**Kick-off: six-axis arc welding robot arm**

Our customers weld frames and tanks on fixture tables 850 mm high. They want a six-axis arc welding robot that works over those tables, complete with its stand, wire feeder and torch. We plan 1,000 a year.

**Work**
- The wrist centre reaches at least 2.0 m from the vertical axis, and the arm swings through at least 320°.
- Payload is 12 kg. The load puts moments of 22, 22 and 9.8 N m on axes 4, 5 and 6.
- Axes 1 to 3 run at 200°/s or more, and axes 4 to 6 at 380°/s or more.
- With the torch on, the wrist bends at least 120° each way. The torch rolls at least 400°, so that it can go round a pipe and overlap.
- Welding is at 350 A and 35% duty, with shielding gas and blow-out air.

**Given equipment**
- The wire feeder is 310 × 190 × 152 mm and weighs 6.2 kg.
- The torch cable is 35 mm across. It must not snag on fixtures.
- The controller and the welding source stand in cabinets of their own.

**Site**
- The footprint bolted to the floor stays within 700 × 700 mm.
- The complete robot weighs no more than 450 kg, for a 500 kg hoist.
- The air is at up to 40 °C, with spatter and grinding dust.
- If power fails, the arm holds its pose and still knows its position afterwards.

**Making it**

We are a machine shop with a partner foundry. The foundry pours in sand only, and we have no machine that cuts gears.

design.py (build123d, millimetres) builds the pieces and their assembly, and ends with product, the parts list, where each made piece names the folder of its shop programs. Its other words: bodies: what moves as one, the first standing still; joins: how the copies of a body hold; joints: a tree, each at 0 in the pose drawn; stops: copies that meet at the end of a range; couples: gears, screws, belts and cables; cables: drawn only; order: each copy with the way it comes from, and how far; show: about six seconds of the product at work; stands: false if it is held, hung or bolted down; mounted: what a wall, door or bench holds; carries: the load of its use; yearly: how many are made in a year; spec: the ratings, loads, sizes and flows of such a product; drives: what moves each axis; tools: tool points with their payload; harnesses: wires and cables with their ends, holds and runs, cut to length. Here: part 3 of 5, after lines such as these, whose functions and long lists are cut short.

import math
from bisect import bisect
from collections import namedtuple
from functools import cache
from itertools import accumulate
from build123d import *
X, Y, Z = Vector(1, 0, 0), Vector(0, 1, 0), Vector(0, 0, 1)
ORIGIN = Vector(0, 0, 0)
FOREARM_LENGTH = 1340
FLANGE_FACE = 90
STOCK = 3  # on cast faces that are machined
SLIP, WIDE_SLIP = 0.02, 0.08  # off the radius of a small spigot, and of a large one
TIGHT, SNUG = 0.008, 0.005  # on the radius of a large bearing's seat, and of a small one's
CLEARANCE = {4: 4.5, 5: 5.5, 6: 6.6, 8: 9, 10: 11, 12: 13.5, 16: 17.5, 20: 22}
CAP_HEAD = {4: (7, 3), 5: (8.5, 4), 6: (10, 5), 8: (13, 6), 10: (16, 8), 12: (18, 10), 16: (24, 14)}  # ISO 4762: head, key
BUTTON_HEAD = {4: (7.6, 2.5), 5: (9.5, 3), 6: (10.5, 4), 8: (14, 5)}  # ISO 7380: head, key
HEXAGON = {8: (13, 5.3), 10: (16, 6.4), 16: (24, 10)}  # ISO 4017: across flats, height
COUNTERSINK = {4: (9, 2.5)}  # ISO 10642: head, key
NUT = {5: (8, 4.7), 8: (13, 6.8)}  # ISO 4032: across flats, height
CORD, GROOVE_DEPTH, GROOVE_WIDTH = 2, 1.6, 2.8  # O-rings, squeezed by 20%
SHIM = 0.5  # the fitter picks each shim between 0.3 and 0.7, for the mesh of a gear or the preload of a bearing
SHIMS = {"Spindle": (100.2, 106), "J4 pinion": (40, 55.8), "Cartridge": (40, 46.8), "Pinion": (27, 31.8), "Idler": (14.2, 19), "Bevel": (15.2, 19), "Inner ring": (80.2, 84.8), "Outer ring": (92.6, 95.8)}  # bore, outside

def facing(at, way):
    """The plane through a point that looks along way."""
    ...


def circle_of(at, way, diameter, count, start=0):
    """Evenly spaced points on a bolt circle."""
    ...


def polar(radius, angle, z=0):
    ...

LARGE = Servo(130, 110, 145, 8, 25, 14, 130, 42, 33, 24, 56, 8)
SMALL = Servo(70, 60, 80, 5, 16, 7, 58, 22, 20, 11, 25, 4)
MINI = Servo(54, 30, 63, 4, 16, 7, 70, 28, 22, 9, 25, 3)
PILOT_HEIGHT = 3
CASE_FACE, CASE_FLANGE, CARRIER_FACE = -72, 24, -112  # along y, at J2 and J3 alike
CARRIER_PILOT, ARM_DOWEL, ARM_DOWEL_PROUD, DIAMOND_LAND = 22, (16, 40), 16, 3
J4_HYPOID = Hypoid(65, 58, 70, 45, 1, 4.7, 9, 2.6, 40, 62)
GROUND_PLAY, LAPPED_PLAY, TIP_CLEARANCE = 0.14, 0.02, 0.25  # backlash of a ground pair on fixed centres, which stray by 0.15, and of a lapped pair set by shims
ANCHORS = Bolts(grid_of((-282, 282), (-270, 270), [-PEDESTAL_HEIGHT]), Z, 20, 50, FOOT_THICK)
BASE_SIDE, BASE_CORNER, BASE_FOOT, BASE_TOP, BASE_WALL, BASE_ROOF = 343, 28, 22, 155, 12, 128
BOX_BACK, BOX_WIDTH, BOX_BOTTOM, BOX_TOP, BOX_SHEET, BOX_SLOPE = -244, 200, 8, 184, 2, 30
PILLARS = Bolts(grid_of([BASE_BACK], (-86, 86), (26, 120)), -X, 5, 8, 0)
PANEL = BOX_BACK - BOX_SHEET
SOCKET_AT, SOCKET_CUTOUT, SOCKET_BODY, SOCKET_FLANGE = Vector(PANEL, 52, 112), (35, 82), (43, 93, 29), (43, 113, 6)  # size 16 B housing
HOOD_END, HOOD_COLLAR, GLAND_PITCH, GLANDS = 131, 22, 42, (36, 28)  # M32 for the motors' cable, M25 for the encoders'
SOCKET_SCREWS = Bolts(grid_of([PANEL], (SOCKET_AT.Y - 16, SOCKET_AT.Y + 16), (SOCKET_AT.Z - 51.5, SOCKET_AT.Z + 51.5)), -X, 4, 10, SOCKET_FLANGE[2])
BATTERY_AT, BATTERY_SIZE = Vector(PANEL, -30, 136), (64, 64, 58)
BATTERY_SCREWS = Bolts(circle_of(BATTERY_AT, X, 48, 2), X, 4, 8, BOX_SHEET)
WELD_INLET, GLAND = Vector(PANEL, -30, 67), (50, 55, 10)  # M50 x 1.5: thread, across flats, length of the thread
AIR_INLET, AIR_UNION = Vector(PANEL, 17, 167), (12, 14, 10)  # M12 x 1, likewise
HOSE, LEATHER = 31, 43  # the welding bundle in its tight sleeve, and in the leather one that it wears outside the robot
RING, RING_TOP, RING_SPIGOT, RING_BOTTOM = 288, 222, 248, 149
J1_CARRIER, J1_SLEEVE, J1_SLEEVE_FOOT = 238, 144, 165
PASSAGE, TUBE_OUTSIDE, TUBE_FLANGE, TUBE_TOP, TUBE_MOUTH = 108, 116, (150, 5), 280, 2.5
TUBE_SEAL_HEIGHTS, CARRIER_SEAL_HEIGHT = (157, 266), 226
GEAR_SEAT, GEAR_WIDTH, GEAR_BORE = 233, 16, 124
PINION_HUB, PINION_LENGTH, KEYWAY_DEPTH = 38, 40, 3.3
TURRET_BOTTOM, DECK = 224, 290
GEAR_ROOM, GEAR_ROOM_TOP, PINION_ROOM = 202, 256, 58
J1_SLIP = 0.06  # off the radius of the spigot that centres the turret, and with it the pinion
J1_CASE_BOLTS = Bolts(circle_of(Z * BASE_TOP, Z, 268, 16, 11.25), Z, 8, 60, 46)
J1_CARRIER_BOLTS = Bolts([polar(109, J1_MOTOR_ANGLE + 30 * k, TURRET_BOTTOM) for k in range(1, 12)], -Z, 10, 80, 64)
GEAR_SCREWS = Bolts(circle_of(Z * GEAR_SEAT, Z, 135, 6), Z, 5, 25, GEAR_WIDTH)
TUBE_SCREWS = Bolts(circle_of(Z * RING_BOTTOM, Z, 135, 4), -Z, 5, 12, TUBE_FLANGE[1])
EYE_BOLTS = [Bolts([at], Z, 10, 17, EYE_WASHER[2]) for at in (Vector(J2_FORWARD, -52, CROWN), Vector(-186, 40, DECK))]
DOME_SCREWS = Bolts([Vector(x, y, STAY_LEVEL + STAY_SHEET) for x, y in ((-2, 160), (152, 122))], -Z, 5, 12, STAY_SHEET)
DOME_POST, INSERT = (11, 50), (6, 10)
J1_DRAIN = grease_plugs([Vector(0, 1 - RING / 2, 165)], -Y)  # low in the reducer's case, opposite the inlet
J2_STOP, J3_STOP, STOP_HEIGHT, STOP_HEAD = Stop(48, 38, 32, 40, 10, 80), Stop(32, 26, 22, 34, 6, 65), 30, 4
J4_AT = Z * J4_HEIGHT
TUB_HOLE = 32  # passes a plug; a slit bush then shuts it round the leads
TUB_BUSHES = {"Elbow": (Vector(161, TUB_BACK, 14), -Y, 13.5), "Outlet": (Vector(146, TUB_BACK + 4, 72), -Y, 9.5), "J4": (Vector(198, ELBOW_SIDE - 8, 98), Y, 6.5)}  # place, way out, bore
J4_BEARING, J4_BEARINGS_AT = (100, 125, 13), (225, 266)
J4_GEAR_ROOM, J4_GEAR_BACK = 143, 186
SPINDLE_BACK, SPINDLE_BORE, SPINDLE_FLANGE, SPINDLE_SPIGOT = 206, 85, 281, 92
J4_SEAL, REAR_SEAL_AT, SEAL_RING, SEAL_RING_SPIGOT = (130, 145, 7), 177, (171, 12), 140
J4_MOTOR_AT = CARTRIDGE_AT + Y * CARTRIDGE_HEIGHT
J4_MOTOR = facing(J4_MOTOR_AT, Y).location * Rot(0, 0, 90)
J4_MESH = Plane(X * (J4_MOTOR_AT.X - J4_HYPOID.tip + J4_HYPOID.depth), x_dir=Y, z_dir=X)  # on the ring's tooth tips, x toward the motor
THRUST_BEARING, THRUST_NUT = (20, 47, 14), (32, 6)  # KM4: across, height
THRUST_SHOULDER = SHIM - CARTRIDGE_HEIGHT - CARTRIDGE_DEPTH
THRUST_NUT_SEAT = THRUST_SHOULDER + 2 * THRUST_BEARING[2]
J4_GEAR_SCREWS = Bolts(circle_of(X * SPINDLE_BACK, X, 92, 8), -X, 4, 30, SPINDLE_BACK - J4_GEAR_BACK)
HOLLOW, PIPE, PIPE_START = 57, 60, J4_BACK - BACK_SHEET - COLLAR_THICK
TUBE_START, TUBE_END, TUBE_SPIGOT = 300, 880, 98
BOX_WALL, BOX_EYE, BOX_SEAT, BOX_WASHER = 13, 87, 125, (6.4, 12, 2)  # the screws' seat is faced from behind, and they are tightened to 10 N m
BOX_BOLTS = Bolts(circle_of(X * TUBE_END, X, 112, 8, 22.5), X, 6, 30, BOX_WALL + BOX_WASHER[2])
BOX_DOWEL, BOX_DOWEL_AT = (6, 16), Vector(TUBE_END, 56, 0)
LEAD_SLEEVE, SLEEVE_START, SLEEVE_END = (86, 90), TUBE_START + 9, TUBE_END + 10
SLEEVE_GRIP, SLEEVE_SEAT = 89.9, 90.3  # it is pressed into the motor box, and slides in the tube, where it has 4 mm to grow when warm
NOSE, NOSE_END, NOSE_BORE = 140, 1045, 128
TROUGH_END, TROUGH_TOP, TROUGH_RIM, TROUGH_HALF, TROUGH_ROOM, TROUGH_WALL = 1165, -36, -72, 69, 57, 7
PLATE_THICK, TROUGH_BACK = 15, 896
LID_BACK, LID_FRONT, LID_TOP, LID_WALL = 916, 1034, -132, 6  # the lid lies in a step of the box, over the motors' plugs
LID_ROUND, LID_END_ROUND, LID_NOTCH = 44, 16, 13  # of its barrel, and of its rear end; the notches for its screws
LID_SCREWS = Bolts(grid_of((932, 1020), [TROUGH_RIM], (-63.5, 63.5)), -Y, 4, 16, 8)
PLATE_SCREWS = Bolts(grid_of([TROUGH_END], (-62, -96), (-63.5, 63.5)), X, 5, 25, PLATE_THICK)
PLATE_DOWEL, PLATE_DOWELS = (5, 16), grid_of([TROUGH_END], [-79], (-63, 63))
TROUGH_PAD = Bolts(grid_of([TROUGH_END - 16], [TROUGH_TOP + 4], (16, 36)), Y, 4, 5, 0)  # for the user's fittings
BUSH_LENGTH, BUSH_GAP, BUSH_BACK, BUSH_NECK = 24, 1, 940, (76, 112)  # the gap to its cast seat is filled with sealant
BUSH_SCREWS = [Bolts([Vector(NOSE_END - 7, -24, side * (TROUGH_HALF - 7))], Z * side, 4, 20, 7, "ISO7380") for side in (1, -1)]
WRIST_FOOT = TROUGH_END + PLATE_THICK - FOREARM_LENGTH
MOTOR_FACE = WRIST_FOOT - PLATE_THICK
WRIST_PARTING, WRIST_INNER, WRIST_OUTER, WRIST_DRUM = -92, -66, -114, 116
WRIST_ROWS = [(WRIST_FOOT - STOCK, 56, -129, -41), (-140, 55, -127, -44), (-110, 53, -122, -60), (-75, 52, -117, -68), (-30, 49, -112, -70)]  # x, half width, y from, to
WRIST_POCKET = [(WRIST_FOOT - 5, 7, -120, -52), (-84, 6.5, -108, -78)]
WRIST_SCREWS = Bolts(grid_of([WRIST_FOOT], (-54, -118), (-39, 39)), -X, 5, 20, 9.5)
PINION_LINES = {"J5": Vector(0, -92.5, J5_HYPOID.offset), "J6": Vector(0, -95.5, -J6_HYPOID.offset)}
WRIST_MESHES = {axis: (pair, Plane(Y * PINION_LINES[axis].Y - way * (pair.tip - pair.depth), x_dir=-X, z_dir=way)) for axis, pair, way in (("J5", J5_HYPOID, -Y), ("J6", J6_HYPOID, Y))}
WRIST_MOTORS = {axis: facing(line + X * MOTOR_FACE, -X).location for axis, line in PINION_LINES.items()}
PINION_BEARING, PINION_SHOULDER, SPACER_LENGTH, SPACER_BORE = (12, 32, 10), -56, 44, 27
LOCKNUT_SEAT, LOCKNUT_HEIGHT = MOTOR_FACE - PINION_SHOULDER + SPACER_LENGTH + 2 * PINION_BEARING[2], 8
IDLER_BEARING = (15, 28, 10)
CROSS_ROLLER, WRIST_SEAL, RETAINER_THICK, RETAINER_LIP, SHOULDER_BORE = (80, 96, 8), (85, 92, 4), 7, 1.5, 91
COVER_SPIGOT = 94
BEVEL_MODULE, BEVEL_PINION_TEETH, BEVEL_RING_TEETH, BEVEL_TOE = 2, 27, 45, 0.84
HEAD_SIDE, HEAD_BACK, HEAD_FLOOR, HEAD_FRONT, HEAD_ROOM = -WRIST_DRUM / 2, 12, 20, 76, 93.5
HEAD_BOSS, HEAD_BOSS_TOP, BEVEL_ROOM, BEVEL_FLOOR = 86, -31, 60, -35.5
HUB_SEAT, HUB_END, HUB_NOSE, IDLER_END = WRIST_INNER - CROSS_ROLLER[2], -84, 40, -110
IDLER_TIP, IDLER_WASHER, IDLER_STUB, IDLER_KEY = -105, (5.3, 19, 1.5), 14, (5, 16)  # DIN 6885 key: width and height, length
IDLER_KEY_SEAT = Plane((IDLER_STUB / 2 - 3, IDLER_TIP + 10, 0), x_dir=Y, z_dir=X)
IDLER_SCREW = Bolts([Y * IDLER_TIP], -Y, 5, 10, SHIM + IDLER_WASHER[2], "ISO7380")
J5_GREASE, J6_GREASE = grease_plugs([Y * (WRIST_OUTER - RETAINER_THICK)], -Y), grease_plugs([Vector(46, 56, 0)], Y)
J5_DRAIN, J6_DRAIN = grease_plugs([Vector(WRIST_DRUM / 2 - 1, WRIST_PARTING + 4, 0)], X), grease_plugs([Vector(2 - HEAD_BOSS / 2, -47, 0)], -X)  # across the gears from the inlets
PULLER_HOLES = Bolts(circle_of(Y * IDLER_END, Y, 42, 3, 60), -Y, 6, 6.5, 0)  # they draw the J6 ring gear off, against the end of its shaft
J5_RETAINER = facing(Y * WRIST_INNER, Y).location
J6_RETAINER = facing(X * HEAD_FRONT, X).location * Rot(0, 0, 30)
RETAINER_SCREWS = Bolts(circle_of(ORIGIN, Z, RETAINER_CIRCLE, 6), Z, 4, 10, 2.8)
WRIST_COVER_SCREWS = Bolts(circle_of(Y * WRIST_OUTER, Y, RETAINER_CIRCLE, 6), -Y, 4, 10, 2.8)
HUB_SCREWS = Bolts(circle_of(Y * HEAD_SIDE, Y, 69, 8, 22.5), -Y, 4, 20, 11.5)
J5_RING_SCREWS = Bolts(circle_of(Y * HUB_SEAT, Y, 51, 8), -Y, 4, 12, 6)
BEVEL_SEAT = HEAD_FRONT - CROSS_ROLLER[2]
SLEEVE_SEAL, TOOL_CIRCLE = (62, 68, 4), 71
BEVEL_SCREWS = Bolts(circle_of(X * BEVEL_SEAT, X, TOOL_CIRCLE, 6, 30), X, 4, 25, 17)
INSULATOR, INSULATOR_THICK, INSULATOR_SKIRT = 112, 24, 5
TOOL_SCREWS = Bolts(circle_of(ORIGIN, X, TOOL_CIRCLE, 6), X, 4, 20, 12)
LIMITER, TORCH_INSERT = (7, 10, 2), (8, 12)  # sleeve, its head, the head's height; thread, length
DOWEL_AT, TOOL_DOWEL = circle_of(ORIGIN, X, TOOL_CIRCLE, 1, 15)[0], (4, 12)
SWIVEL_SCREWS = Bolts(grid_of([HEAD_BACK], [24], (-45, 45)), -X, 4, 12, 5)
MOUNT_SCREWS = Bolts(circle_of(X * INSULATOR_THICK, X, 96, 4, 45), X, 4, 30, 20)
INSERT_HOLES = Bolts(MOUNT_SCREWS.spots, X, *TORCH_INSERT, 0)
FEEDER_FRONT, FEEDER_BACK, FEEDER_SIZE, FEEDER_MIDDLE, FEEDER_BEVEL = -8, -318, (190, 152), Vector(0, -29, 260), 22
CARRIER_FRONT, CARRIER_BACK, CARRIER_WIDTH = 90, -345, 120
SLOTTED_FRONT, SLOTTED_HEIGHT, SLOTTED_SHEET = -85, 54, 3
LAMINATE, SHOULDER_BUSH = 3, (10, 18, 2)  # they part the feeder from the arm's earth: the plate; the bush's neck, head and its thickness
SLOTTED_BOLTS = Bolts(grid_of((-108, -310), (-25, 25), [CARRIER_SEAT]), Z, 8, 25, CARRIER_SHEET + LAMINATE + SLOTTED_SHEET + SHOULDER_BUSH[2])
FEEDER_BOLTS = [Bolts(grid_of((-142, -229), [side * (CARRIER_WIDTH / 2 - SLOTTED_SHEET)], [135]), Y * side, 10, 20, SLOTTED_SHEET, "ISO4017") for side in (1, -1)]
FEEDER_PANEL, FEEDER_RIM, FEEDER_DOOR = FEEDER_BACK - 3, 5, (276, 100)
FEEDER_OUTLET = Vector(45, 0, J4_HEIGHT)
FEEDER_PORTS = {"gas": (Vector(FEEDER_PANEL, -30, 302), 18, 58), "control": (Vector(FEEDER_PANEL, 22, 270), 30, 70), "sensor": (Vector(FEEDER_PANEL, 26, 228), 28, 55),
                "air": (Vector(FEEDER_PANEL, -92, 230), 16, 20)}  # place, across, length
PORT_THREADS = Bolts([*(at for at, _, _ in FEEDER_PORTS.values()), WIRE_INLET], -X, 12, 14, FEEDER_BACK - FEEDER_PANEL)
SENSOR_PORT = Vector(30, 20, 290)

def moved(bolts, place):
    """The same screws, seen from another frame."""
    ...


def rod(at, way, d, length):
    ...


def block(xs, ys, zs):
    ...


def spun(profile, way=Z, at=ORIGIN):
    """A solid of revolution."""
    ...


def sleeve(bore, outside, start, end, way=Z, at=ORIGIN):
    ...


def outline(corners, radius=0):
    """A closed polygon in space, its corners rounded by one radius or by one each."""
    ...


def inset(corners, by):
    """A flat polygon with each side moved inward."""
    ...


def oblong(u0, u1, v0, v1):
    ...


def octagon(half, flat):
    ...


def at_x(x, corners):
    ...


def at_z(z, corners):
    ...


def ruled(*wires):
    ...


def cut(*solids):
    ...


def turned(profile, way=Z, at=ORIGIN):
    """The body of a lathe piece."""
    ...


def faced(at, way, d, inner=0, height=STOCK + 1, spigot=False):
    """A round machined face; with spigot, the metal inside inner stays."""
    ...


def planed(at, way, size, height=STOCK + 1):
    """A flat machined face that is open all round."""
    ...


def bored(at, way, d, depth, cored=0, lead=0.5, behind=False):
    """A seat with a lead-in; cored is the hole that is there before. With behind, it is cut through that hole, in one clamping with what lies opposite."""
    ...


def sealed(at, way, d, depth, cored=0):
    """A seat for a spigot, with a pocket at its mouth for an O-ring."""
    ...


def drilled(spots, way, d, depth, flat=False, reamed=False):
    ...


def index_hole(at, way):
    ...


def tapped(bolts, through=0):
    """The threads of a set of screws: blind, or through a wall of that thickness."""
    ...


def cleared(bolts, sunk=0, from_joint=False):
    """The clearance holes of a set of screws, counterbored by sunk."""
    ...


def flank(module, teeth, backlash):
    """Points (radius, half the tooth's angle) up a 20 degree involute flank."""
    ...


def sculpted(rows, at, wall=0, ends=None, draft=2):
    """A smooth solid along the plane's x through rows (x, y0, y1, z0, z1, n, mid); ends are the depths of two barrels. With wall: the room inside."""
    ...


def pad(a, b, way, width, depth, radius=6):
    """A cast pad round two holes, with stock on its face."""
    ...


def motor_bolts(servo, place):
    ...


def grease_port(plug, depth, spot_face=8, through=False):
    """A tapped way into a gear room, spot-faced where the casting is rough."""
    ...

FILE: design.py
def trough_section(rim):
    """Across the motor box (y, z), from its face toward the cable to rim."""
    return [(TROUGH_TOP, 18 - TROUGH_HALF), (TROUGH_TOP, TROUGH_HALF - 18), (TROUGH_TOP - 14, TROUGH_HALF), (rim, TROUGH_HALF), (rim, -TROUGH_HALF), (TROUGH_TOP - 14, -TROUGH_HALF)]


def trough_outline(x):
    """The box's closed front, round the motors' flanges."""
    corners = trough_section(LID_TOP + 10)
    return outline(at_x(x, [*corners[:4], (LID_TOP, TROUGH_HALF - 9), (LID_TOP, 9 - TROUGH_HALF), *corners[4:]]), 6)


@cache
def motor_box_skin():
    r, rim = NOSE / 2, TROUGH_RIM - STOCK
    with BuildPart() as skin:
        add(spun([(0, TUBE_END - 7), (r - 3, TUBE_END - 7), (r - 3, TUBE_END), (r, TUBE_END + 6), (r, NOSE_END), (0, NOSE_END)], X))
        add(Solid.extrude(Face(trough_outline(LID_FRONT - STOCK)), X * (TROUGH_END + 2 * STOCK - LID_FRONT)))
        with BuildSketch(Plane.XY):
            Polygon((TROUGH_BACK, rim), (NOSE_END + 16, rim), (NOSE_END + 16, TROUGH_TOP - 16), (NOSE_END - 2, TROUGH_TOP - 2), (NOSE_END - 2, -12), (TUBE_END + 8, -12), align=None)
        extrude(amount=TROUGH_HALF, both=True)
        add(pad(*(p - Y * 2 for p in TROUGH_PAD.spots), Y, 16, 4))
    return skin.part


@cache
def motor_box_room():
    wall, eye, window = TUBE_END + BOX_WALL + STOCK, BOX_EYE / 2 - STOCK, LID_BACK + LID_WALL
    with BuildPart() as room:
        add(spun([(0, TUBE_END - 8), (eye, TUBE_END - 8), (eye, wall), (NOSE_BORE / 2 - 1, wall), (NOSE_BORE / 2 - 1, NOSE_END - BUSH_LENGTH), (0, NOSE_END - BUSH_LENGTH)], X))
        add(rod(X * (NOSE_END - BUSH_LENGTH), X, NOSE_BORE, BUSH_LENGTH + 1) & block((TUBE_END, TROUGH_END), (TROUGH_TOP, NOSE), (-NOSE, NOSE)))
        add(Solid.extrude(Face(outline(at_x(window, oblong(LID_TOP + TROUGH_WALL, TROUGH_TOP - TROUGH_WALL, -TROUGH_ROOM, TROUGH_ROOM)), (6, 12, 12, 6))), X * (TROUGH_END + 6 - window)))
    return room.part


def make_motor_box():
    with BuildPart() as box:
        add(motor_box_skin())
        cut(motor_box_room())
        planed((LID_FRONT - 11, TROUGH_RIM, 0), -Y, (22, NOSE + 24), TROUGH_RIM - LID_TOP)
        planed(((TUBE_END + LID_FRONT) / 2, TROUGH_RIM, 0), -Y, (LID_FRONT - TUBE_END - 4, NOSE + 24))
        tapped(LID_SCREWS)
        faced(X * (TUBE_END - 4), -X, NOSE, BOX_EYE - 2 * STOCK)
        faced(X * TUBE_END, -X, NOSE + 2, TUBE_SPIGOT - 2 * WIDE_SLIP, spigot=True)
        bored(X * (TUBE_END - 4), -X, SLEEVE_GRIP, SLEEVE_END - TUBE_END + 4, BOX_EYE - 2 * STOCK)
        bored(X * SLEEVE_END, -X, BOX_EYE, TUBE_END + BOX_WALL + STOCK + 1 - SLEEVE_END, BOX_EYE - 2 * STOCK, lead=0)
        bored(X * (TUBE_END + BOX_WALL + STOCK + 1), X, BOX_SEAT, STOCK + 1, BOX_EYE, lead=0, behind=True)
        cleared(BOX_BOLTS, from_joint=True)
        drilled([BOX_DOWEL_AT], -X, BOX_DOWEL[0] + SLIP, BOX_DOWEL[1] / 2 + 1, reamed=True)
        planed((TROUGH_END, (TROUGH_TOP + LID_TOP) / 2, 0), X, (TROUGH_TOP - LID_TOP + 8, NOSE + 8))
        tapped(PLATE_SCREWS)
        drilled(PLATE_DOWELS, X, PLATE_DOWEL[0], PLATE_DOWEL[1] / 2 + 1, reamed=True)
        tapped(TROUGH_PAD)
        for bolts in BUSH_SCREWS:
            drilled([bolts.spots[0] + bolts.way * bolts.grip], bolts.way, CLEARANCE[bolts.d], bolts.grip + 4)
    return box.part


def lid_barrel(half, start, end, wall=0):
    """Along x, with its outer corners and its rear end rounded. With wall: the room inside."""
    rim, top, lean = TROUGH_RIM + STOCK + bool(wall), LID_TOP + wall, 2
    with BuildPart() as lid:
        with BuildSketch(Plane.YZ.offset(start - 1)) as section:
            Polygon((rim, -half), (rim, half), (top, half - lean), (top, lean - half), align=None)
            fillet(section.vertices().group_by(Axis.X)[0], LID_ROUND - 3.5 * wall)
        extrude(amount=end - start + 1)
        split(bisect_by=Plane((start, rim, 0), z_dir=(rim - top, lean, 0)), keep=Keep.TOP)
        fillet([edge for edge in lid.faces().sort_by(Axis.X)[0].edges() if edge.center().Y < rim - 1], LID_END_ROUND - wall)
    return lid.part.solid()


def lid_skin():
    return lid_barrel(TROUGH_HALF, LID_BACK, LID_FRONT - 0.5)


def lid_room():
    return lid_barrel(TROUGH_ROOM, LID_BACK + LID_WALL, LID_FRONT + 20, LID_WALL)


def make_box_lid():
    with BuildPart() as lid:
        add(lid_skin())
        cut(lid_room())
        planed(((LID_BACK + LID_FRONT) / 2, TROUGH_RIM, 0), Y, (LID_FRONT - LID_BACK + 4, NOSE))
        drilled([Vector(p.X, LID_TOP, p.Z + math.copysign(2.5, p.Z)) for p in LID_SCREWS.spots], -Y, LID_NOTCH, TROUGH_RIM - LID_TOP - LID_SCREWS.grip, flat=True)
        cleared(LID_SCREWS)
    return lid.part


def motor_plate_outline():
    return trough_outline(MOTOR_FACE)


def make_motor_plate():
    with BuildPart() as adapter:
        extrude(Face(motor_plate_outline()), PLATE_THICK, dir=X)
        for axis, line in PINION_LINES.items():
            drilled([line + X * MOTOR_FACE], -X, 24, PLATE_THICK + 0.5)
            bored(line + X * MOTOR_FACE, -X, MINI.pilot, PILOT_HEIGHT + 1)
            sealed(line + X * WRIST_FOOT, X, PINION_BEARING[1], WRIST_FOOT - PINION_SHOULDER + 2 * (SPACER_LENGTH + PINION_BEARING[2]) + SHIM)
            tapped(motor_bolts(MINI, WRIST_MOTORS[axis]), through=PLATE_THICK)
        cleared(WRIST_SCREWS, sunk=PLATE_THICK - WRIST_SCREWS.grip)
        cleared(moved(PLATE_SCREWS, Pos(-FOREARM_LENGTH, 0, 0)), from_joint=True)
        drilled([p - X * FOREARM_LENGTH for p in PLATE_DOWELS], -X, PLATE_DOWEL[0] + SLIP, PLATE_DOWEL[1] / 2 + 1, reamed=True)
    return adapter.part


# ================================================================ wrist
@cache
def wrist_skin():
    r = WRIST_DRUM / 2
    with BuildPart() as skin:
        add(sculpted([(x, -half, half, outer, inner, (4, 4), WRIST_PARTING) for x, half, outer, inner in WRIST_ROWS], Plane(ORIGIN, x_dir=X, z_dir=Y)))
        add(spun([(0, WRIST_OUTER - STOCK), (r, WRIST_OUTER - STOCK), (r + 1, WRIST_PARTING), (r, WRIST_INNER + STOCK), (0, WRIST_INNER + STOCK)], Y))
    return skin.part


def wrist_rooms(beyond=5):
    """The gear room, and a pocket between the two pinion shafts."""
    return [rod(Y * (WRIST_OUTER - beyond), Y, SHOULDER_BORE - 2 * STOCK, WRIST_INNER - WRIST_OUTER + 2 * beyond),
            ruled(*(outline(at_x(x, oblong(outer, inner, -half, half)), 6) for x, half, outer, inner in WRIST_POCKET))]


def make_wrist_housing():
    cored = SHOULDER_BORE - 2 * STOCK
    with BuildPart() as housing:
        add(wrist_skin())
        cut(*wrist_rooms())
        faced(Y * WRIST_INNER, Y, WRIST_DRUM + 4, cored)
        bored(Y * WRIST_INNER, Y, CROSS_ROLLER[1], CROSS_ROLLER[2] + SHIM, cored)
        bored(Y * (HUB_SEAT - SHIM), Y, SHOULDER_BORE + 1, 4, cored, lead=0)
        tapped(moved(RETAINER_SCREWS, J5_RETAINER))
        faced(Y * WRIST_OUTER, -Y, WRIST_DRUM + 4, cored)
        sealed(Y * WRIST_OUTER, -Y, COVER_SPIGOT, HUB_SEAT - 4 - WRIST_OUTER, cored)
        tapped(WRIST_COVER_SCREWS)
        planed((WRIST_FOOT, -85, 0), -X, (96, 120))
        for line in PINION_LINES.values():
            drilled([line + X * WRIST_FOOT], -X, 18, -WRIST_FOOT - 28)
            drilled([line + X * WRIST_FOOT], -X, PINION_BEARING[1], PINION_SHOULDER + SHIM - WRIST_FOOT, flat=True, reamed=True)
        tapped(WRIST_SCREWS)
        grease_port(J5_DRAIN, 12, spot_face=4, through=True)
        index_hole((0, WRIST_INNER - 5, WRIST_DRUM / 2), Z)
    return housing.part


def make_pinion_spacer():
    bore, r = SPACER_BORE / 2, PINION_BEARING[1] / 2 - SLIP
    with BuildPart() as spacer:
        turned([(bore, 0), (r, 0, 0.3), (r, SPACER_LENGTH, 0.3), (bore, SPACER_LENGTH)])
    return spacer.part


def make_wrist_cover():
    rim, spigot, top = WRIST_DRUM / 2, COVER_SPIGOT / 2 - WIDE_SLIP, WRIST_OUTER - RETAINER_THICK
    with BuildPart() as cover:
        turned([(0, top), (rim, top, 0.5), (rim, WRIST_OUTER, 0.3), (spigot, WRIST_OUTER), (spigot, WRIST_OUTER + 3, 0.3), (0, WRIST_OUTER + 3)], Y)
        tapped(J5_GREASE, through=RETAINER_THICK + 3)
        cleared(WRIST_COVER_SCREWS, sunk=RETAINER_THICK - WRIST_COVER_SCREWS.grip)
    return cover.part


def make_bearing_retainer():
    """Its seal goes in from the bearing's side, against a lip that holds it when grease is pumped."""
    bore, seat, rim, lip = WRIST_SEAL[0] / 2 + 1, WRIST_SEAL[1] / 2, WRIST_DRUM / 2, RETAINER_THICK - RETAINER_LIP
    with BuildPart() as retainer:
        turned([(seat, 0, 0.3), (rim, 0, 0.3), (rim, RETAINER_THICK, 0.3), (bore, RETAINER_THICK, 0.3), (bore, lip), (seat, lip)])
        cleared(RETAINER_SCREWS, sunk=RETAINER_THICK - RETAINER_SCREWS.grip)
    return retainer.part


def make_j5_hub():
    seat, track, nose, spigot = CROSS_ROLLER[0] / 2, WRIST_SEAL[0] / 2, HUB_NOSE / 2 - SLIP, BEVEL_ROOM / 2 - SLIP
    bore, width, top = IDLER_BEARING[1] / 2 - SNUG, IDLER_BEARING[2], HEAD_SIDE + 3
    with BuildPart() as hub:
        turned([(bore, HUB_END, 0.5), (nose, HUB_END, 0.5), (nose, HUB_SEAT), (seat, HUB_SEAT, 0.5), (seat, WRIST_INNER + SHIM), (track, WRIST_INNER + SHIM, 0.5), (track, HEAD_SIDE, 0.3),
                (spigot, HEAD_SIDE), (spigot, top, 0.5), (bore, top, 0.5), (bore, top - width), (bore - 2, top - width), (bore - 2, HUB_END + width), (bore, HUB_END + width)], Y)
        cleared(HUB_SCREWS, sunk=HEAD_SIDE - HUB_SEAT - HUB_SCREWS.grip)
        tapped(J5_RING_SCREWS)
    return hub.part


@cache
def head_skin():
    half, r = WRIST_DRUM / 2, HEAD_BOSS / 2
    with BuildPart() as skin:
        add(ruled(*(outline(at_x(x, inset(octagon(half, 28), by)), 12) for x, by in ((HEAD_BACK, 7), (HEAD_BACK + 7, 0.5), (HEAD_FRONT + STOCK, -1)))))
        add(spun([(0, HEAD_SIDE - STOCK), (r, HEAD_SIDE - STOCK), (r, HEAD_BOSS_TOP, 6), (0, HEAD_BOSS_TOP)], Y))
    return skin.part


def head_room():
    r, eye = HEAD_ROOM / 2 - STOCK, SLEEVE_SEAL[0] / 2 - STOCK
    return spun([(0, HEAD_BACK - 1), (eye, HEAD_BACK - 1), (eye, HEAD_FLOOR + STOCK), (r, HEAD_FLOOR + STOCK), (r, HEAD_FRONT + 5), (0, HEAD_FRONT + 5)], X)


def make_wrist_head():
    eye = SLEEVE_SEAL[0] - 2 * STOCK
    with BuildPart() as head:
        add(head_skin())
        cut(head_room())
        faced(X * HEAD_FRONT, X, 136, HEAD_ROOM - 2 * STOCK)
        bored(X * HEAD_FRONT, X, CROSS_ROLLER[1], CROSS_ROLLER[2] + SHIM, HEAD_ROOM - 2 * STOCK)
        bored(X * (BEVEL_SEAT - SHIM), X, HEAD_ROOM, BEVEL_SEAT - SHIM - HEAD_FLOOR, eye, lead=0)
        bored(X * HEAD_FLOOR, X, SLEEVE_SEAL[1], SLEEVE_SEAL[2], eye, lead=0)
        bored(X * (HEAD_FLOOR - SLEEVE_SEAL[2]), X, SLEEVE_SEAL[0] + 1, HEAD_FLOOR - SLEEVE_SEAL[2] - HEAD_BACK + 1, eye, lead=0)
        planed((18, HEAD_SIDE, 0), -Y, (130, 96))
        bored(Y * HEAD_SIDE, -Y, BEVEL_ROOM, BEVEL_FLOOR - HEAD_SIDE)
        tapped(moved(RETAINER_SCREWS, J6_RETAINER))
        tapped(HUB_SCREWS)
        tapped(SWIVEL_SCREWS)
        grease_port(J6_GREASE, 12, spot_face=4)
        grease_port(J6_DRAIN, 12, spot_face=4, through=True)
        index_hole((0, HEAD_SIDE + 5, HEAD_BOSS / 2), Z)
        index_hole((HEAD_FRONT - 6, WRIST_DRUM / 2 + 1, 0), Y)
    return head.part


def make_tool_flange():
    bore, tail, seat, track = HOLLOW / 2, SLEEVE_SEAL[0] / 2, CROSS_ROLLER[0] / 2, WRIST_SEAL[0] / 2
    with BuildPart() as tool_flange:
        turned([(bore, HEAD_BACK, 1), (tail, HEAD_BACK, 0.5), (tail, BEVEL_SEAT), (seat, BEVEL_SEAT, 0.5), (seat, HEAD_FRONT + SHIM), (track, HEAD_FRONT + SHIM, 0.3),
                (track, FLANGE_FACE, 1), (bore, FLANGE_FACE, 1)], X)
        cleared(BEVEL_SCREWS, sunk=FLANGE_FACE - BEVEL_SEAT - BEVEL_SCREWS.grip)
        tapped(moved(TOOL_SCREWS, Pos(FLANGE_FACE, 0, 0)))
        drilled([DOWEL_AT + X * FLANGE_FACE], X, TOOL_DOWEL[0], TOOL_DOWEL[1] / 2 + 1, reamed=True)
    return tool_flange.part


def make_torch_insulator():
    bore, pilot, rim = HOLLOW / 2, WRIST_SEAL[0] / 2 + 0.05, INSULATOR / 2
    with BuildPart() as insulator:
        turned([(pilot, -INSULATOR_SKIRT, 0.5), (rim, -INSULATOR_SKIRT, 1), (rim, INSULATOR_THICK, 2), (bore, INSULATOR_THICK, 1), (bore, 0), (pilot, 0)], X)
        seat = TOOL_SCREWS.grip - LIMITER[2]
        drilled([p + X * INSULATOR_THICK for p in TOOL_SCREWS.spots], X, LIMITER[1] + 0.5, INSULATOR_THICK - seat, flat=True)
        drilled([p + X * seat for p in TOOL_SCREWS.spots], X, LIMITER[0] + 0.1, seat + 0.5)
        tapped(INSERT_HOLES)
        drilled([DOWEL_AT + X * INSULATOR_THICK], X, 4.1, INSULATOR_THICK + 0.5)
        index_hole((2, rim, 0), Y)
    return insulator.part


# ================================================================ bought parts
def hexagon(across, start, end, plane=Plane.XY):
    return Solid.extrude(plane * Face(outline(circle_of(Z * start, Z, across / math.cos(math.pi / 6), 6))), plane.z_dir * (end - start))

@cache
def screw(standard, d, length):
    shank = [(0, -length), (d / 2, -length, 0.4), (d / 2, 0)]
    with BuildPart() as piece:
        if standard == "ISO4017":
            add([spun([*shank, (0, 0)]), hexagon(HEXAGON[d][0], 0, HEXAGON[d][1])])
        elif standard == "ISO10642":
            head, key = COUNTERSINK[d]
            add(spun([*shank[:2], (d / 2, (d - head) / 2), (head / 2, 0), (0, 0)]))
            cut(hexagon(key, -0.4 * d, 0))
        else:
            head, key = (CAP_HEAD if standard == "ISO4762" else BUTTON_HEAD)[d]
            top = d if standard == "ISO4762" else 0.55 * d
            crown = [(head / 2, top, d / 10)] if standard == "ISO4762" else [(head / 2, 0.2 * top), (0.42 * head, 0.65 * top), (0.33 * head, top)]
            add(spun([*shank, (head / 2, 0), *crown, (0, top)]))
            cut(hexagon(key, 0.45 * top, top))
    return piece.part


def nut(d, nylon=0):
    across, height = NUT[d]
    with BuildPart() as piece:
        add([hexagon(across, 0, height), rod(ORIGIN, Z, across - 1, height + nylon)])
        cut(rod(ORIGIN, Z, d, height + nylon))
    return piece.part


def make_floor_anchor():
    """With its washer; what lies in the floor is left off."""
    with BuildPart() as anchor:
        add([rod(ORIGIN, -Z, ANCHORS.d, ANCHORS.grip), rod(ORIGIN, Z, 37, 3), hexagon(30, 3, 15.5)])
    return anchor.part


def dowel(d, length):
    with BuildPart() as pin:
        add(spun([(0, 0), (d / 2, 0, d / 10), (d / 2, length, d / 10), (0, length)]))
    return pin.part


def make_diamond_pin():
    """Its proud end is relieved toward the pilot and away from it, along x, so that only its two lands bear."""
    r, land = ARM_DOWEL[0] / 2, DIAMOND_LAND / 2
    corner = math.sqrt(r * r - land * land)
    with BuildPart() as pin:
        add(spun([(0, 0), (r, 0, 1.6), (r, ARM_DOWEL_PROUD), (r + TIGHT, ARM_DOWEL_PROUD), (r + TIGHT, ARM_DOWEL[1], 1.6), (0, ARM_DOWEL[1])]))
        with BuildSketch():
            Polygon((land, corner), (0.75 * r, 0), (land, -corner), (r + 1, -corner), (r + 1, corner), align=None)
            mirror(about=Plane.YZ)
        extrude(amount=ARM_DOWEL_PROUD, mode=Mode.SUBTRACT)
    return pin.part


def shim(name):
    return washer(*SHIMS[name], SHIM)


def make_insert():
    with BuildPart() as insert:
        add(sleeve(DOME_SCREWS.d, INSERT[0], -INSERT[1], 0))
    return insert.part


def make_shoulder_bush():
    bore, neck, head, depth = SLOTTED_BOLTS.d / 2 + 0.1, SHOULDER_BUSH[0] / 2, SHOULDER_BUSH[1] / 2, SLOTTED_SHEET + 2
    with BuildPart() as bush:
        add(spun([(bore, -depth), (neck, -depth), (neck, 0), (head, 0), (head, SHOULDER_BUSH[2]), (bore, SHOULDER_BUSH[2])]))
    return bush.part


def washer(bore, outside, thickness):
    with BuildPart() as ring:
        add(sleeve(bore, outside, 0, thickness))
    return ring.part


def pillar(length):
    with BuildPart() as piece:
        add([hexagon(8, 0, length), rod(ORIGIN, -Z, PILLARS.d, PILLARS.length)])
        cut(rod(Z * length, -Z, PILLARS.d, 12))
    return piece.part


def make_eye_bolt():
    """DIN 580 M10."""
    with BuildPart() as eye:
        add(spun([(0, -EYE_BOLTS[0].length), (5, -EYE_BOLTS[0].length, 0.5), (5, 0), (12.5, 0), (11.5, 6), (6, 9), (0, 9)]))
        add(Solid.make_torus(17.5, 5, facing(Z * 23, Y)))
    return eye.part


def bumper(size):
    return washer(size.core, size.outside, STOP_HEIGHT - STOP_HEAD)


def make_limiter():
    (outside, head, height), bore, length = LIMITER, CLEARANCE[TOOL_SCREWS.d], TOOL_SCREWS.grip
    with BuildPart() as limiter:
        add([sleeve(bore, outside, 0, length), sleeve(bore, head, length - height, length)])
    return limiter.part


def make_torch_insert():
    with BuildPart() as insert:
        add(sleeve(MOUNT_SCREWS.d, TORCH_INSERT[0], -TORCH_INSERT[1], 0))
    return insert.part


def cable_clamp(size):
    """Its two halves, which squeeze the harness, are drawn as one."""
    with BuildPart() as clamp:
        with BuildSketch():
            RectangleRounded(size.length, size.width, 3)
            with GridLocations(size.pitch, 0, 2, 1):
                Circle(CLEARANCE[6] / 2, mode=Mode.SUBTRACT)
        extrude(amount=size.height)
        cut(rod((0, -size.width, size.height / 2), Y, size.bore, 2 * size.width))
    return clamp.part


def grommet(hole, bore):
    r = hole / 2
    with BuildPart() as bush:
        add(spun([(bore / 2, -12), (r, -12), (r, 0), (r + 2, 0), (r + 2, 3, 1), (bore / 2, 3)]))
    return bush.part


def tub_bush(name):
    at, way, bore = TUB_BUSHES[name]
    return facing(at, way).location * grommet(TUB_HOLE, bore)


def o_ring(bore):
    with BuildPart() as ring:
        Torus((bore + CORD) / 2, CORD / 2)
    return ring.part


def shaft_groove(bore, middle):
    """For the O-ring on a spigot that enters that bore."""
    return sleeve(bore - 2 * GROOVE_DEPTH, bore + 2, middle - GROOVE_WIDTH / 2, middle + GROOVE_WIDTH / 2)


def face_groove(spigot, face, way):
    """For the O-ring round a spigot, which is 2 larger than it."""
    middle = spigot + 2 + CORD
    return sleeve(middle - GROOVE_WIDTH, middle + GROOVE_WIDTH, face, face + GROOVE_DEPTH, way)


def lip_seal(size):
    bore, outside, width = size[0] / 2, size[1] / 2, size[2]
    with BuildPart() as seal:
        add(spun([(bore, 0), (outside, 0), (outside, width), (outside - 1, width), (outside - 1, 1.2), (bore + 1, 1.2), (bore + 1, width - 0.5), (bore, width - 0.5)]))
    return seal.part


def bearing_ring(size, inner):
    bore, outside, width = size
    split = bore + 0.32 * (outside - bore)
    with BuildPart() as ring:
        seat, race = (bore / 2, split / 2) if inner else (outside / 2, split / 2 + 0.05)
        add(spun([(race, 0), (seat, 0, 0.3), (seat, width, 0.3), (race, width), (race, width / 2 + 1), (race - 1, width / 2), (race, width / 2 - 1)]))
    return ring.part


def motor_shell(servo, start, end):
    half = servo.side / 2 - 0.5
    return Solid.extrude(Face(outline(at_z(start, octagon(half, 0.4 * half)), 3)), Z * (end - start))


def shaft_key(d, width, start, end, play=0):
    """DIN 6885 key on +x, or with play its keyway."""
    return block((0, d / 2 + 0.37 * width + play), (-width / 2, width / 2), (start, end))


def motor_stator(servo):
    with BuildPart() as stator:
        with BuildSketch():
            Rectangle(servo.side, servo.side)
            Circle(servo.circle / 2 + servo.screw + 1, mode=Mode.INTERSECT)
            with PolarLocations(servo.circle / 2, 4, 45):
                Circle(CLEARANCE[servo.screw] / 2, mode=Mode.SUBTRACT)
        extrude(amount=servo.flange)
        add([motor_shell(servo, servo.flange, servo.stator), spun([(0, -PILOT_HEIGHT), (servo.pilot / 2 - SLIP, -PILOT_HEIGHT, 0.5), (servo.pilot / 2 - SLIP, 0), (0, 0)])])
        cut(rod(-Z * PILOT_HEIGHT, Z, servo.shaft + 0.1, servo.stator + PILOT_HEIGHT), face_groove(servo.pilot, 0, Z))
        cut(rod(Z * (servo.flange + 4), Z, servo.side / 2 + 1, servo.stator - servo.flange - 14))
    return stator.part


def motor_brake(servo):
    end = servo.stator + servo.brake
    with BuildPart() as brake:
        add(motor_shell(servo, servo.stator, end))
        if servo.side > SMALL.side:
            add(block((servo.side / 2 - 2, servo.side / 2 + 30), (-22, 26), (end - 22, end)))
        cut(rod(Z * servo.stator, Z, servo.shaft + 1, servo.brake))
        cut(rod(Z * (servo.stator + 5), Z, 0.7 * servo.side + 2, 5))
    return brake.part


def motor_encoder(servo):
    start, half = servo.stator + servo.brake, min(0.46 * servo.side, 0.2 * servo.side + 19)
    with BuildPart() as encoder:
        add(ruled(*(outline(at_z(start + z, inset(octagon(half, half / 2), by)), 4) for z, by in ((0, 0), (servo.encoder - 4, 1), (servo.encoder, 4)))))
        cut(rod(Z * start, Z, 1.4 * half, servo.encoder - 7))
    return encoder.part


def motor_rotor(servo):
    """Shaft and key, magnets, brake disc and code disc."""
    r, end = servo.shaft / 2, servo.stator + servo.brake
    steps = [(servo.side / 4, servo.flange + 5, servo.stator - 11), (0.35 * servo.side, servo.stator + 5.5, servo.stator + 9.5), (0.2 * servo.side, end + 6, end + 8)]
    with BuildPart() as rotor:
        add(spun([(0, -servo.shaft_length), (r, -servo.shaft_length, 0.5), *[p for wide, a, b in steps for p in ((r, a), (wide, a), (wide, b), (r, b))], (r, end + 10), (0, end + 10)]))
        add(shaft_key(servo.shaft, servo.key, 1 - servo.shaft_length, -0.35 * servo.shaft_length))
        if servo == LARGE:
            add(sleeve(0, servo.shaft + 4, PINION_LENGTH - servo.shaft_length, -PILOT_HEIGHT - 1))
            cut(rod(-Z * servo.shaft_length, Z, 6, 18))
    return rotor.part


def motor_sockets(servo):
    """Mouth and way out of the power socket and of the encoder's."""
    end = servo.stator + servo.brake
    if servo.side == MINI.side:
        return [(Vector(0, y, end + servo.encoder), Z) for y in (9, -9)]
    if servo == SMALL:
        return [(Vector(servo.side / 2 - 0.5, y, end - 12), X) for y in (8, -9)]
    return [(Vector(servo.side / 2 + 16, y, end - 22), -Z) for y in (11, -13)]


def make_j1_reducer_case():
    bore, r, spigot = J1_CARRIER / 2 + 0.05, RING / 2, RING_SPIGOT / 2 - WIDE_SLIP
    with BuildPart() as case:
        add(spun([(bore, RING_BOTTOM), (spigot, RING_BOTTOM, 0.5), (spigot, BASE_TOP), (r, BASE_TOP, 1), (r, RING_TOP, 1), (bore, RING_TOP)]))
        cut(sleeve(J1_CARRIER, J1_CARRIER + 8.1, 174.95, 205.05))
        cleared(J1_CASE_BOLTS, sunk=RING_TOP - BASE_TOP - J1_CASE_BOLTS.grip)
        grease_port(J1_DRAIN, r - bore, spot_face=2)
    return case.part


def make_j1_reducer_carrier():
    tube, bore, r, spigot = TUBE_OUTSIDE / 2, J1_SLEEVE / 2 + 0.05, J1_CARRIER / 2, GEAR_ROOM / 2 - J1_SLIP
    with BuildPart() as carrier:
        add(spun([(tube, RING_BOTTOM), (r, RING_BOTTOM), (r, 175), (r + 4, 175), (r + 4, 205), (r, 205), (r, TURRET_BOTTOM), (spigot, TURRET_BOTTOM), (spigot, TURRET_BOTTOM + 5, 0.5),
                  (bore, TURRET_BOTTOM + 5), (bore, J1_SLEEVE_FOOT - 1), (tube, J1_SLEEVE_FOOT - 1)]))
        cut(sleeve(J1_SLEEVE, J1_SLEEVE + 8.1, 179.95, 200.05), shaft_groove(GEAR_ROOM, CARRIER_SEAL_HEIGHT))
        cleared(J1_CARRIER_BOLTS, sunk=TURRET_BOTTOM - RING_BOTTOM - J1_CARRIER_BOLTS.grip)
        tapped(TUBE_SCREWS)
    return carrier.part


def make_j1_reducer_input():
    bore, r, spigot = TUBE_OUTSIDE / 2 + 1, J1_SLEEVE / 2, GEAR_BORE / 2 - SLIP
    with BuildPart() as gear:
        add(spun([(bore, J1_SLEEVE_FOOT), (r, J1_SLEEVE_FOOT), (r, 180), (r + 4, 180), (r + 4, 200), (r, 200), (r, GEAR_SEAT), (spigot, GEAR_SEAT), (spigot, GEAR_SEAT + 6, 0.5), (bore, GEAR_SEAT + 6)]))
        tapped(GEAR_SCREWS)
    return gear.part


def reducer_case(size, bolts, drain=None):
    bore, r, spigot, face = size.carrier / 2 + 0.05, size.flange / 2, size.spigot / 2 - WIDE_SLIP, CASE_FACE - CASE_FLANGE
    with BuildPart() as case:
        add(spun([(bore, face - 8), (bore + 6, face - 8), (bore + 6, face), (r, face, 1), (r, CASE_FACE), (spigot, CASE_FACE), (spigot, size.back, 1), (bore, size.back)], Y))
        cut(sleeve(size.carrier, size.carrier + 6.1, -90.05, -59.95, Y), face_groove(size.spigot, -CASE_FACE, -Y))
        cleared(bolts)
        if drain:
            grease_port(drain, r - bore, spot_face=2)
    return case.part


def carrier_seals(size):
    """The bores of the O-rings on a carrier's face, inside and outside its bolts and dowel."""
    return size.pilot + 2, size.carrier - 12


def reducer_carrier(size, bolts):
    bore, r, pilot = size.gear / 2 + 0.05, size.carrier / 2, size.pilot / 2 - SLIP
    with BuildPart() as carrier:
        add(spun([(0, CARRIER_FACE - CARRIER_PILOT), (pilot, CARRIER_FACE - CARRIER_PILOT, 1), (pilot, CARRIER_FACE), (r, CARRIER_FACE, 1), (r, -90), (r + 3, -90), (r + 3, -60), (r, -60), (r, size.back),
                  (bore, size.back), (bore, -67.95), (bore + 3, -67.95), (bore + 3, -80.05), (0, -80.05)], Y))
        cleared(bolts, sunk=size.back - CARRIER_FACE - bolts.grip)
        drilled([size.dowel], -Y, ARM_DOWEL[0] + 2 * SLIP, ARM_DOWEL_PROUD + 2)
        cut(*(face_groove(ring - 2, CARRIER_FACE, Y) for ring in carrier_seals(size)))
    return carrier.part


def reducer_input(size, servo, motor_face):
    """In the frame of its motor."""
    r, tip = size.gear / 2, -80 - motor_face
    with BuildPart() as gear:
        add(spun([(0, tip), (r + 3, tip), (r + 3, tip + 12), (r, tip + 12), (r, -16), (servo.shaft / 2 + SLIP, -16, 0.5), (servo.shaft / 2 + SLIP, -servo.shaft_length), (0, -servo.shaft_length)]))
        cut(shaft_key(servo.shaft, servo.key, -servo.shaft_length, 0, 0.3))
    return gear.part


def thread_width(pair, radius):
    """Of a hypoid pinion's thread, which has 20 degree flanks."""
    return pair.lead / pair.starts / 2 + 2 * math.tan(math.radians(20)) * (pair.tip - pair.depth / 2 - radius)


def swept_angles(pair, radius, level):
    """The angles between which the pinion's thread sweeps through the ring, at one radius and level."""
    rise, drop, angles = pair.lead / math.tau, pair.tip - pair.depth - level, []
    reach = math.sqrt((pair.tip + 2 * TIP_CLEARANCE) ** 2 - drop ** 2)
    for k in range(-40, 41):
        aside = max(reach * k / 40, pair.offset - math.sqrt(radius ** 2 - (pair.nose - 0.5) ** 2))
        place = math.asin((aside - pair.offset) / radius)
        along, half = radius * math.cos(place) + rise * math.atan2(aside, drop), (thread_width(pair, math.hypot(aside, drop)) + LAPPED_PLAY) / 2
        angles += [math.degrees(place - (along + side * half) * pair.starts / (rise * pair.teeth)) for side in (1, -1)]
    return min(angles), max(angles)


def hypoid_gaps(pair, mesh):
    """The spiral gaps of a ring, as its pinion generates them."""
    radii, rings = [pair.inner - 0.3 + (pair.outer - pair.inner + 0.6) * k / 5 for k in range(6)], []
    for level in (0.1 - (pair.depth + TIP_CLEARANCE + 0.1) * k / 3 for k in range(4)):
        left, right = zip(*([polar(r, angle, level) for angle in swept_angles(pair, r, level)] for r in radii))
        rings.append(Wire([Edge.make_spline(left), Edge.make_line(left[-1], right[-1]), Edge.make_spline(right[::-1]), Edge.make_line(right[0], left[0])]))
    gap = Solid.make_loft(rings)
    return [mesh.location * Rot(0, 0, 360 * k / pair.teeth) * gap for k in range(pair.teeth)]


def hypoid_head(pair, mesh):
    """The threaded end of a pinion, where it lies on its ring."""
    core, starts = pair.tip - pair.depth - TIP_CLEARANCE, [360 * k / pair.starts for k in range(pair.starts)]
    side = [(r, 180 * thread_width(pair, r) / pair.lead) for r in (core + (pair.tip - core) * k / 8 for k in range(9))]
    edges = []
    for crest in starts:
        up, down, after = [polar(r, crest - a) for r, a in side], [polar(r, crest + a) for r, a in side[::-1]], crest + 360 / pair.starts
        edges += [Edge.make_spline(up), Edge.make_three_point_arc(up[-1], polar(pair.tip, crest), down[0]), Edge.make_spline(down),
                  Edge.make_three_point_arc(down[-1], polar(core, (crest + after) / 2), polar(core, after - side[0][1]))]
    length = pair.root - pair.nose
    thread = Solid(Solid.sweep(Face(Wire(edges)), Edge.make_helix(pair.lead, length, core, lefthand=True), is_frenet=True).shell())
    axis = Plane((0, -pair.offset, pair.tip - pair.depth), x_dir=-Z, z_dir=X)
    return mesh.location * axis.location * Pos(0, 0, pair.nose) * Rot(0, 0, -360 * pair.nose / pair.lead) * thread


def make_j4_ring_gear():
    bore, seat, rear, face = SPINDLE_BORE / 2, J4_BEARING[0] / 2 + SLIP, J4_BEARINGS_AT[0] - SHIM, J4_MESH.origin.X
    track, tail, inner, r = J4_SEAL[0] / 2, REAR_SEAL_AT - 3, J4_HYPOID.inner, J4_HYPOID.outer
    with BuildPart() as gear:
        add(spun([(bore, J4_GEAR_BACK, 0.5), (seat + 2, J4_GEAR_BACK), (seat + 2, tail), (track, tail, 1), (track, J4_GEAR_BACK),
                  (r, J4_GEAR_BACK, 1), (r, face), (inner, face), (inner, face - 5), (seat + 3, face - 5),
                  (seat + 3, rear), (seat, rear), (seat, SPINDLE_BACK - SHIM), (bore, SPINDLE_BACK - SHIM)], X))
        cut(*hypoid_gaps(J4_HYPOID, J4_MESH))
        cleared(J4_GEAR_SCREWS)
    return gear.part


def make_j4_pinion():
    """In the frame of its motor, whose shaft ends 1 mm short of the socket's floor."""
    bore, thread, seat, floor, tail = SMALL.shaft / 2 + SLIP, THRUST_BEARING[0] / 2, THRUST_BEARING[0] / 2 + SNUG, -SMALL.shaft_length - 1, THRUST_NUT_SEAT + THRUST_NUT[1] + 0.5
    root = J4_HYPOID.root - J4_MOTOR_AT.Y - 1
    with BuildPart() as pinion:
        add(spun([(0, floor), (bore, floor), (bore, tail, 0.5), (thread, tail, 0.5), (thread, THRUST_NUT_SEAT - 2), (seat, THRUST_NUT_SEAT - 2),
                  (seat, THRUST_SHOULDER), (thread + 2.8, THRUST_SHOULDER), (thread + 2.8, THRUST_SHOULDER - 4), (J4_HYPOID.tip + 0.3, root), (0, root)]))
        add(J4_MOTOR.inverse() * Pos(J4_AT) * hypoid_head(J4_HYPOID, J4_MESH), clean=False)
        cut(shaft_key(SMALL.shaft, SMALL.key, floor, 0, 0.2))
    return pinion.part


def wrist_pinion(axis):
    """In the frame of its motor."""
    (pair, mesh), r, shoulder, tail = WRIST_MESHES[axis], PINION_BEARING[0] / 2 + SNUG, MOTOR_FACE - PINION_SHOULDER, -MINI.shaft_length - 1
    end, thread, neck, root = MINI.shaft / 2 + TIGHT, PINION_BEARING[0] / 2, pair.tip + 0.3, MOTOR_FACE + pair.root - 1
    with BuildPart() as pinion:
        add(spun([(0, tail), (end, tail, 0.5), (end, tail - 20), (thread, tail - 20, 0.5), (thread, LOCKNUT_SEAT - 2), (r, LOCKNUT_SEAT - 2), (r, shoulder), (neck + 0.9, shoulder), (neck + 0.9, shoulder - 3),
                  (neck, shoulder - 4), (neck, root), (0, root)]))
        add(shaft_key(MINI.shaft, MINI.key, tail - 17, tail - 1))
        add(WRIST_MOTORS[axis].inverse() * hypoid_head(pair, mesh), clean=False)
    return pinion.part


def make_locknut():
    with BuildPart() as locknut:
        add([rod(ORIGIN, Z, 16.6, 1), hexagon(17, 1, LOCKNUT_HEIGHT)])
        cut(rod(ORIGIN, Z, PINION_BEARING[0], LOCKNUT_HEIGHT))
    return locknut.part


def make_thrust_nut():
    outside, height = THRUST_NUT
    with BuildPart() as locknut:
        add(spun([(THRUST_BEARING[0] / 2, 0), (13, 0), (outside / 2, 1.5), (outside / 2, height), (THRUST_BEARING[0] / 2, height)]))
        with PolarLocations(outside / 2, 4):
            Box(4, 4, 2 * height, mode=Mode.SUBTRACT)
    return locknut.part


def make_coupling():
    with BuildPart() as coupling:
        add(sleeve(MINI.shaft, 18, -MINI.shaft_length - 21, -5))
        cut(rod(ORIGIN, -Z, MINI.shaft + 2 * SLIP, MINI.shaft_length + 0.5))
        cut(shaft_key(MINI.shaft, MINI.key, -2 * MINI.shaft_length, 0, 0.2))
    return coupling.part


def make_j5_ring_gear():
    pair, mesh = WRIST_MESHES["J5"]
    r, face, web = pair.outer, mesh.origin.Y, HUB_SEAT - J5_RING_SCREWS.grip
    with BuildPart() as gear:
        add(spun([(HUB_NOSE / 2, HUB_SEAT), (39.9, HUB_SEAT), (39.9, HUB_SEAT - SHIM), (r, HUB_SEAT - SHIM), (r, face), (pair.inner, face), (pair.inner, web), (HUB_NOSE / 2, web)], Y))
        cut(*hypoid_gaps(pair, mesh))
        cleared(J5_RING_SCREWS)
    return gear.part


def make_idler_key():
    width, length = IDLER_KEY
    with BuildPart() as key:
        with BuildSketch():
            SlotOverall(length, width)
        extrude(amount=width)
    return key.part


def make_j6_ring_gear():
    """Keyed, and 0.016 tight: it is warmed, and drawn home by a stud in its shaft's end thread. Its web is left soft, and tapped for a puller."""
    pair, mesh = WRIST_MESHES["J6"]
    r, face, bore, recess = pair.outer, mesh.origin.Y, IDLER_STUB / 2, IDLER_WASHER[1] / 2 + 0.5
    with BuildPart() as gear:
        add(spun([(bore, HUB_END - SHIM, 0.3), (10.5, HUB_END - SHIM), (14, HUB_END - 4), (14, face - 3), (pair.inner, face - 3), (pair.inner, face), (r, face), (r, IDLER_END),
                  (recess, IDLER_END), (recess, IDLER_TIP - SHIM), (bore, IDLER_TIP - SHIM)], Y))
        cut(*hypoid_gaps(pair, mesh), facing(ORIGIN, Y).location * shaft_key(IDLER_STUB, IDLER_KEY[0], IDLER_END, HUB_END, 0.45))
        tapped(PULLER_HOLES, through=PULLER_HOLES.length)
    return gear.part


def bevel_teeth(teeth, mate, way):
    """The rim's corners from toe to heel, and the gaps, of a straight bevel gear with its apex at the origin."""
    cone, pitch = math.atan2(teeth, mate), Vector(teeth, 0, mate) * (BEVEL_MODULE / 2)
    out, virtual = Vector(math.cos(cone), 0, -math.sin(cone)), teeth / math.cos(cone)
    tip, root = pitch + out * BEVEL_MODULE, pitch - out * (1.6 * BEVEL_MODULE)
    side = [polar(r, 180 / virtual - a) - X * (BEVEL_MODULE * virtual / 2) for r, a in flank(BEVEL_MODULE, virtual, LAPPED_PLAY / 2)]
    side.append(side[-1] + X)
    corners = [pitch + out * p.X + Y * (p.Y * hand) for hand in (1, -1) for p in side[::hand]]
    gap = ruled(*(outline([p * share for p in corners]) for share in (BEVEL_TOE - 0.03, 1.03)))
    return [(p.X, p.Z) for p in (root * BEVEL_TOE, tip * BEVEL_TOE, tip, root)], [facing(ORIGIN, way).location * Rot(0, 0, 360 * k / teeth) * gap for k in range(teeth)]


def make_bevel_pinion():
    rim, gaps = bevel_teeth(BEVEL_PINION_TEETH, BEVEL_RING_TEETH, -Y)
    r, stub, back, seat = IDLER_BEARING[0] / 2 + SNUG, IDLER_STUB / 2 + TIGHT, rim[-1][1] + 2, -HEAD_SIDE - 3 - SHIM
    with BuildPart() as pinion:
        add(spun([(0, rim[0][1]), *rim, (rim[-1][0] - 2, back), (r + 2, back), (r + 2, seat), (r, seat), (r, -HUB_END - 1.5), (stub, -HUB_END), (stub, -IDLER_TIP, 0.5), (0, -IDLER_TIP)], -Y))
        with BuildSketch(IDLER_KEY_SEAT):
            SlotOverall(*IDLER_KEY[::-1])
        extrude(amount=IDLER_KEY[0], mode=Mode.SUBTRACT)
        cut(*gaps)
        tapped(IDLER_SCREW)
    return pinion.part


def make_bevel_ring():
    rim, gaps = bevel_teeth(BEVEL_RING_TEETH, BEVEL_PINION_TEETH, X)
    bore = SLEEVE_SEAL[0] / 2 + SLIP
    with BuildPart() as ring:
        add(spun([(bore, rim[0][1]), *rim, (42.4, rim[-1][1] + 2), (42.4, BEVEL_SEAT - SHIM), (39.9, BEVEL_SEAT - SHIM), (39.9, BEVEL_SEAT), (bore, BEVEL_SEAT)], X))
        cut(*gaps)
        tapped(BEVEL_SCREWS)
    return ring.part


def make_socket():
    """Bulkhead housing of size 16 B with its gasket, in the base's frame."""
    half = SOCKET_BODY[0] / 2
    with BuildPart() as socket:
        for (width, length, height), corner in ((SOCKET_FLANGE, 3), (SOCKET_BODY, 5)):
            with BuildSketch(facing(SOCKET_AT, -X)):
                RectangleRounded(width, length, corner)
            extrude(amount=height)
        add([block((PANEL - 42, PANEL - 16), (SOCKET_AT.Y + side * half, SOCKET_AT.Y + side * (half + 3.5)), (SOCKET_AT.Z - 34, SOCKET_AT.Z + 34)) for side in (1, -1)])
        cleared(SOCKET_SCREWS)
    return socket.part


def make_hood():
    with BuildPart() as hood:
        for step, length in ((0, HOOD_COLLAR), (3, HOOD_END - SOCKET_BODY[2] - 20)):
            with BuildSketch(facing(SOCKET_AT - X * SOCKET_BODY[2], -X)):
                RectangleRounded(SOCKET_BODY[0] - step, SOCKET_BODY[1] - step, 5)
            extrude(amount=length, taper=0.5)
        add([hexagon(gland, HOOD_END - 20, HOOD_END, Plane(SOCKET_AT + Z * (GLAND_PITCH / 2 * side), x_dir=Z, z_dir=-X)) for gland, side in zip(GLANDS, (1, -1))])
    return hood.part


def make_battery_box():
    with BuildPart() as box:
        with BuildSketch(facing(BATTERY_AT, -X)):
            RectangleRounded(*BATTERY_SIZE[:2], 8)
        extrude(amount=BATTERY_SIZE[2])
        tapped(BATTERY_SCREWS)
    return box.part


def make_hose_gland():
    """Its two halves squeeze a slit insert with a hole for each line; they are drawn as one."""
    thread, across, length = GLAND
    with BuildPart() as gland:
        add([spun([(0, -length), (thread / 2, -length, 0.5), (thread / 2, 32, 4), (0, 32)]), hexagon(across, 0, 6), hexagon(across, 10, 24)])
        cut(spun([(0, -length), (HOSE / 2 + 3, -length), (HOSE / 2 + 3, 8), (HOSE / 2 - 1, 12), (HOSE / 2 - 1, 32), (0, 32)]))
    return gland.part


def make_air_union():
    thread, across, length = AIR_UNION
    with BuildPart() as union:
        add([spun([(0, -length), (thread / 2, -length, 0.5), (thread / 2, 16), (across / 2 + 2, 16), (across / 2 + 2, 32, 1), (0, 32)]), hexagon(across, 0, 8)])
        cut(rod(-Z * length, Z, 4, length + 32))
    return union.part


def panel_nut(size):
    thread, across, _ = size
    with BuildPart() as locknut:
        add(hexagon(across + 2, -BOX_SHEET - 5, -BOX_SHEET))
        cut(rod(ORIGIN, -Z, thread, BOX_SHEET + 5))
    return locknut.part


def feeder_section(x, by):
    w, h, c = FEEDER_SIZE[0] / 2, FEEDER_SIZE[1] / 2, FEEDER_BEVEL
    corners = [(w, c - h), (w, h - c), (w - c, h), (c - w, h), (-w, h - c), (-w, c - h), (c - w, -h), (w - c, -h)]
    return outline([p + FEEDER_MIDDLE for p in at_x(x, inset(corners, by))], 5)


def make_wire_feeder():
    half, floor = CARRIER_WIDTH / 2 - SLOTTED_SHEET, FEEDER_MIDDLE.Z - FEEDER_SIZE[1] / 2
    with BuildPart() as feeder:
        add(ruled(feeder_section(FEEDER_BACK, 0), feeder_section(FEEDER_FRONT - 22, 0), feeder_section(FEEDER_FRONT, 12)))
        add([block((p.X - 14, p.X + 14), (-half, half), (p.Z - 12, floor)) for p in FEEDER_BOLTS[0].spots])
        add(spun([(0, FEEDER_FRONT - 10), (24, FEEDER_FRONT - 10), (24, FEEDER_OUTLET.X - 14), (18, FEEDER_OUTLET.X), (0, FEEDER_OUTLET.X)], X, J4_AT))
        with BuildSketch(facing(FEEDER_MIDDLE + Vector((FEEDER_FRONT + FEEDER_BACK) / 2 - 11, FEEDER_SIZE[0] / 2, 0), Y)):
            RectangleRounded(*FEEDER_DOOR, 4)
        extrude(amount=2)
        add(rod(SENSOR_PORT, -X, 18, SENSOR_PORT.X - FEEDER_FRONT))
        for bolts in (*FEEDER_BOLTS, moved(PORT_THREADS, Pos(PORT_THREADS.grip, 0, 0))):
            tapped(bolts)
    return feeder.part


def make_feeder_panel():
    with BuildPart() as panel:
        add(ruled(feeder_section(FEEDER_PANEL - FEEDER_RIM, 2), feeder_section(FEEDER_BACK, 1)))
        cut(ruled(feeder_section(FEEDER_PANEL - FEEDER_RIM, 7), feeder_section(FEEDER_PANEL, 9)))
        cleared(moved(PORT_THREADS, Pos(PORT_THREADS.grip, 0, 0)))
    return panel.part


PORT_STUD = [(0, -PORT_THREADS.length), (PORT_THREADS.d / 2, -PORT_THREADS.length, 0.5), (PORT_THREADS.d / 2, 0)]


def feeder_plug(name):
    at, d, length = FEEDER_PORTS[name]
    with BuildPart() as plug:
        add(spun([*PORT_STUD, (d / 2, 0), (d / 2, 0.35 * length), (0.4 * d, 0.37 * length), (0.4 * d, 0.8 * length), (0.3 * d, length), (0, length)], -X, at))
        cut(*(sleeve(0.68 * d, d, share * length, (share + 0.03) * length, -X, at) for share in (0.5, 0.6, 0.7)))
    return plug.part
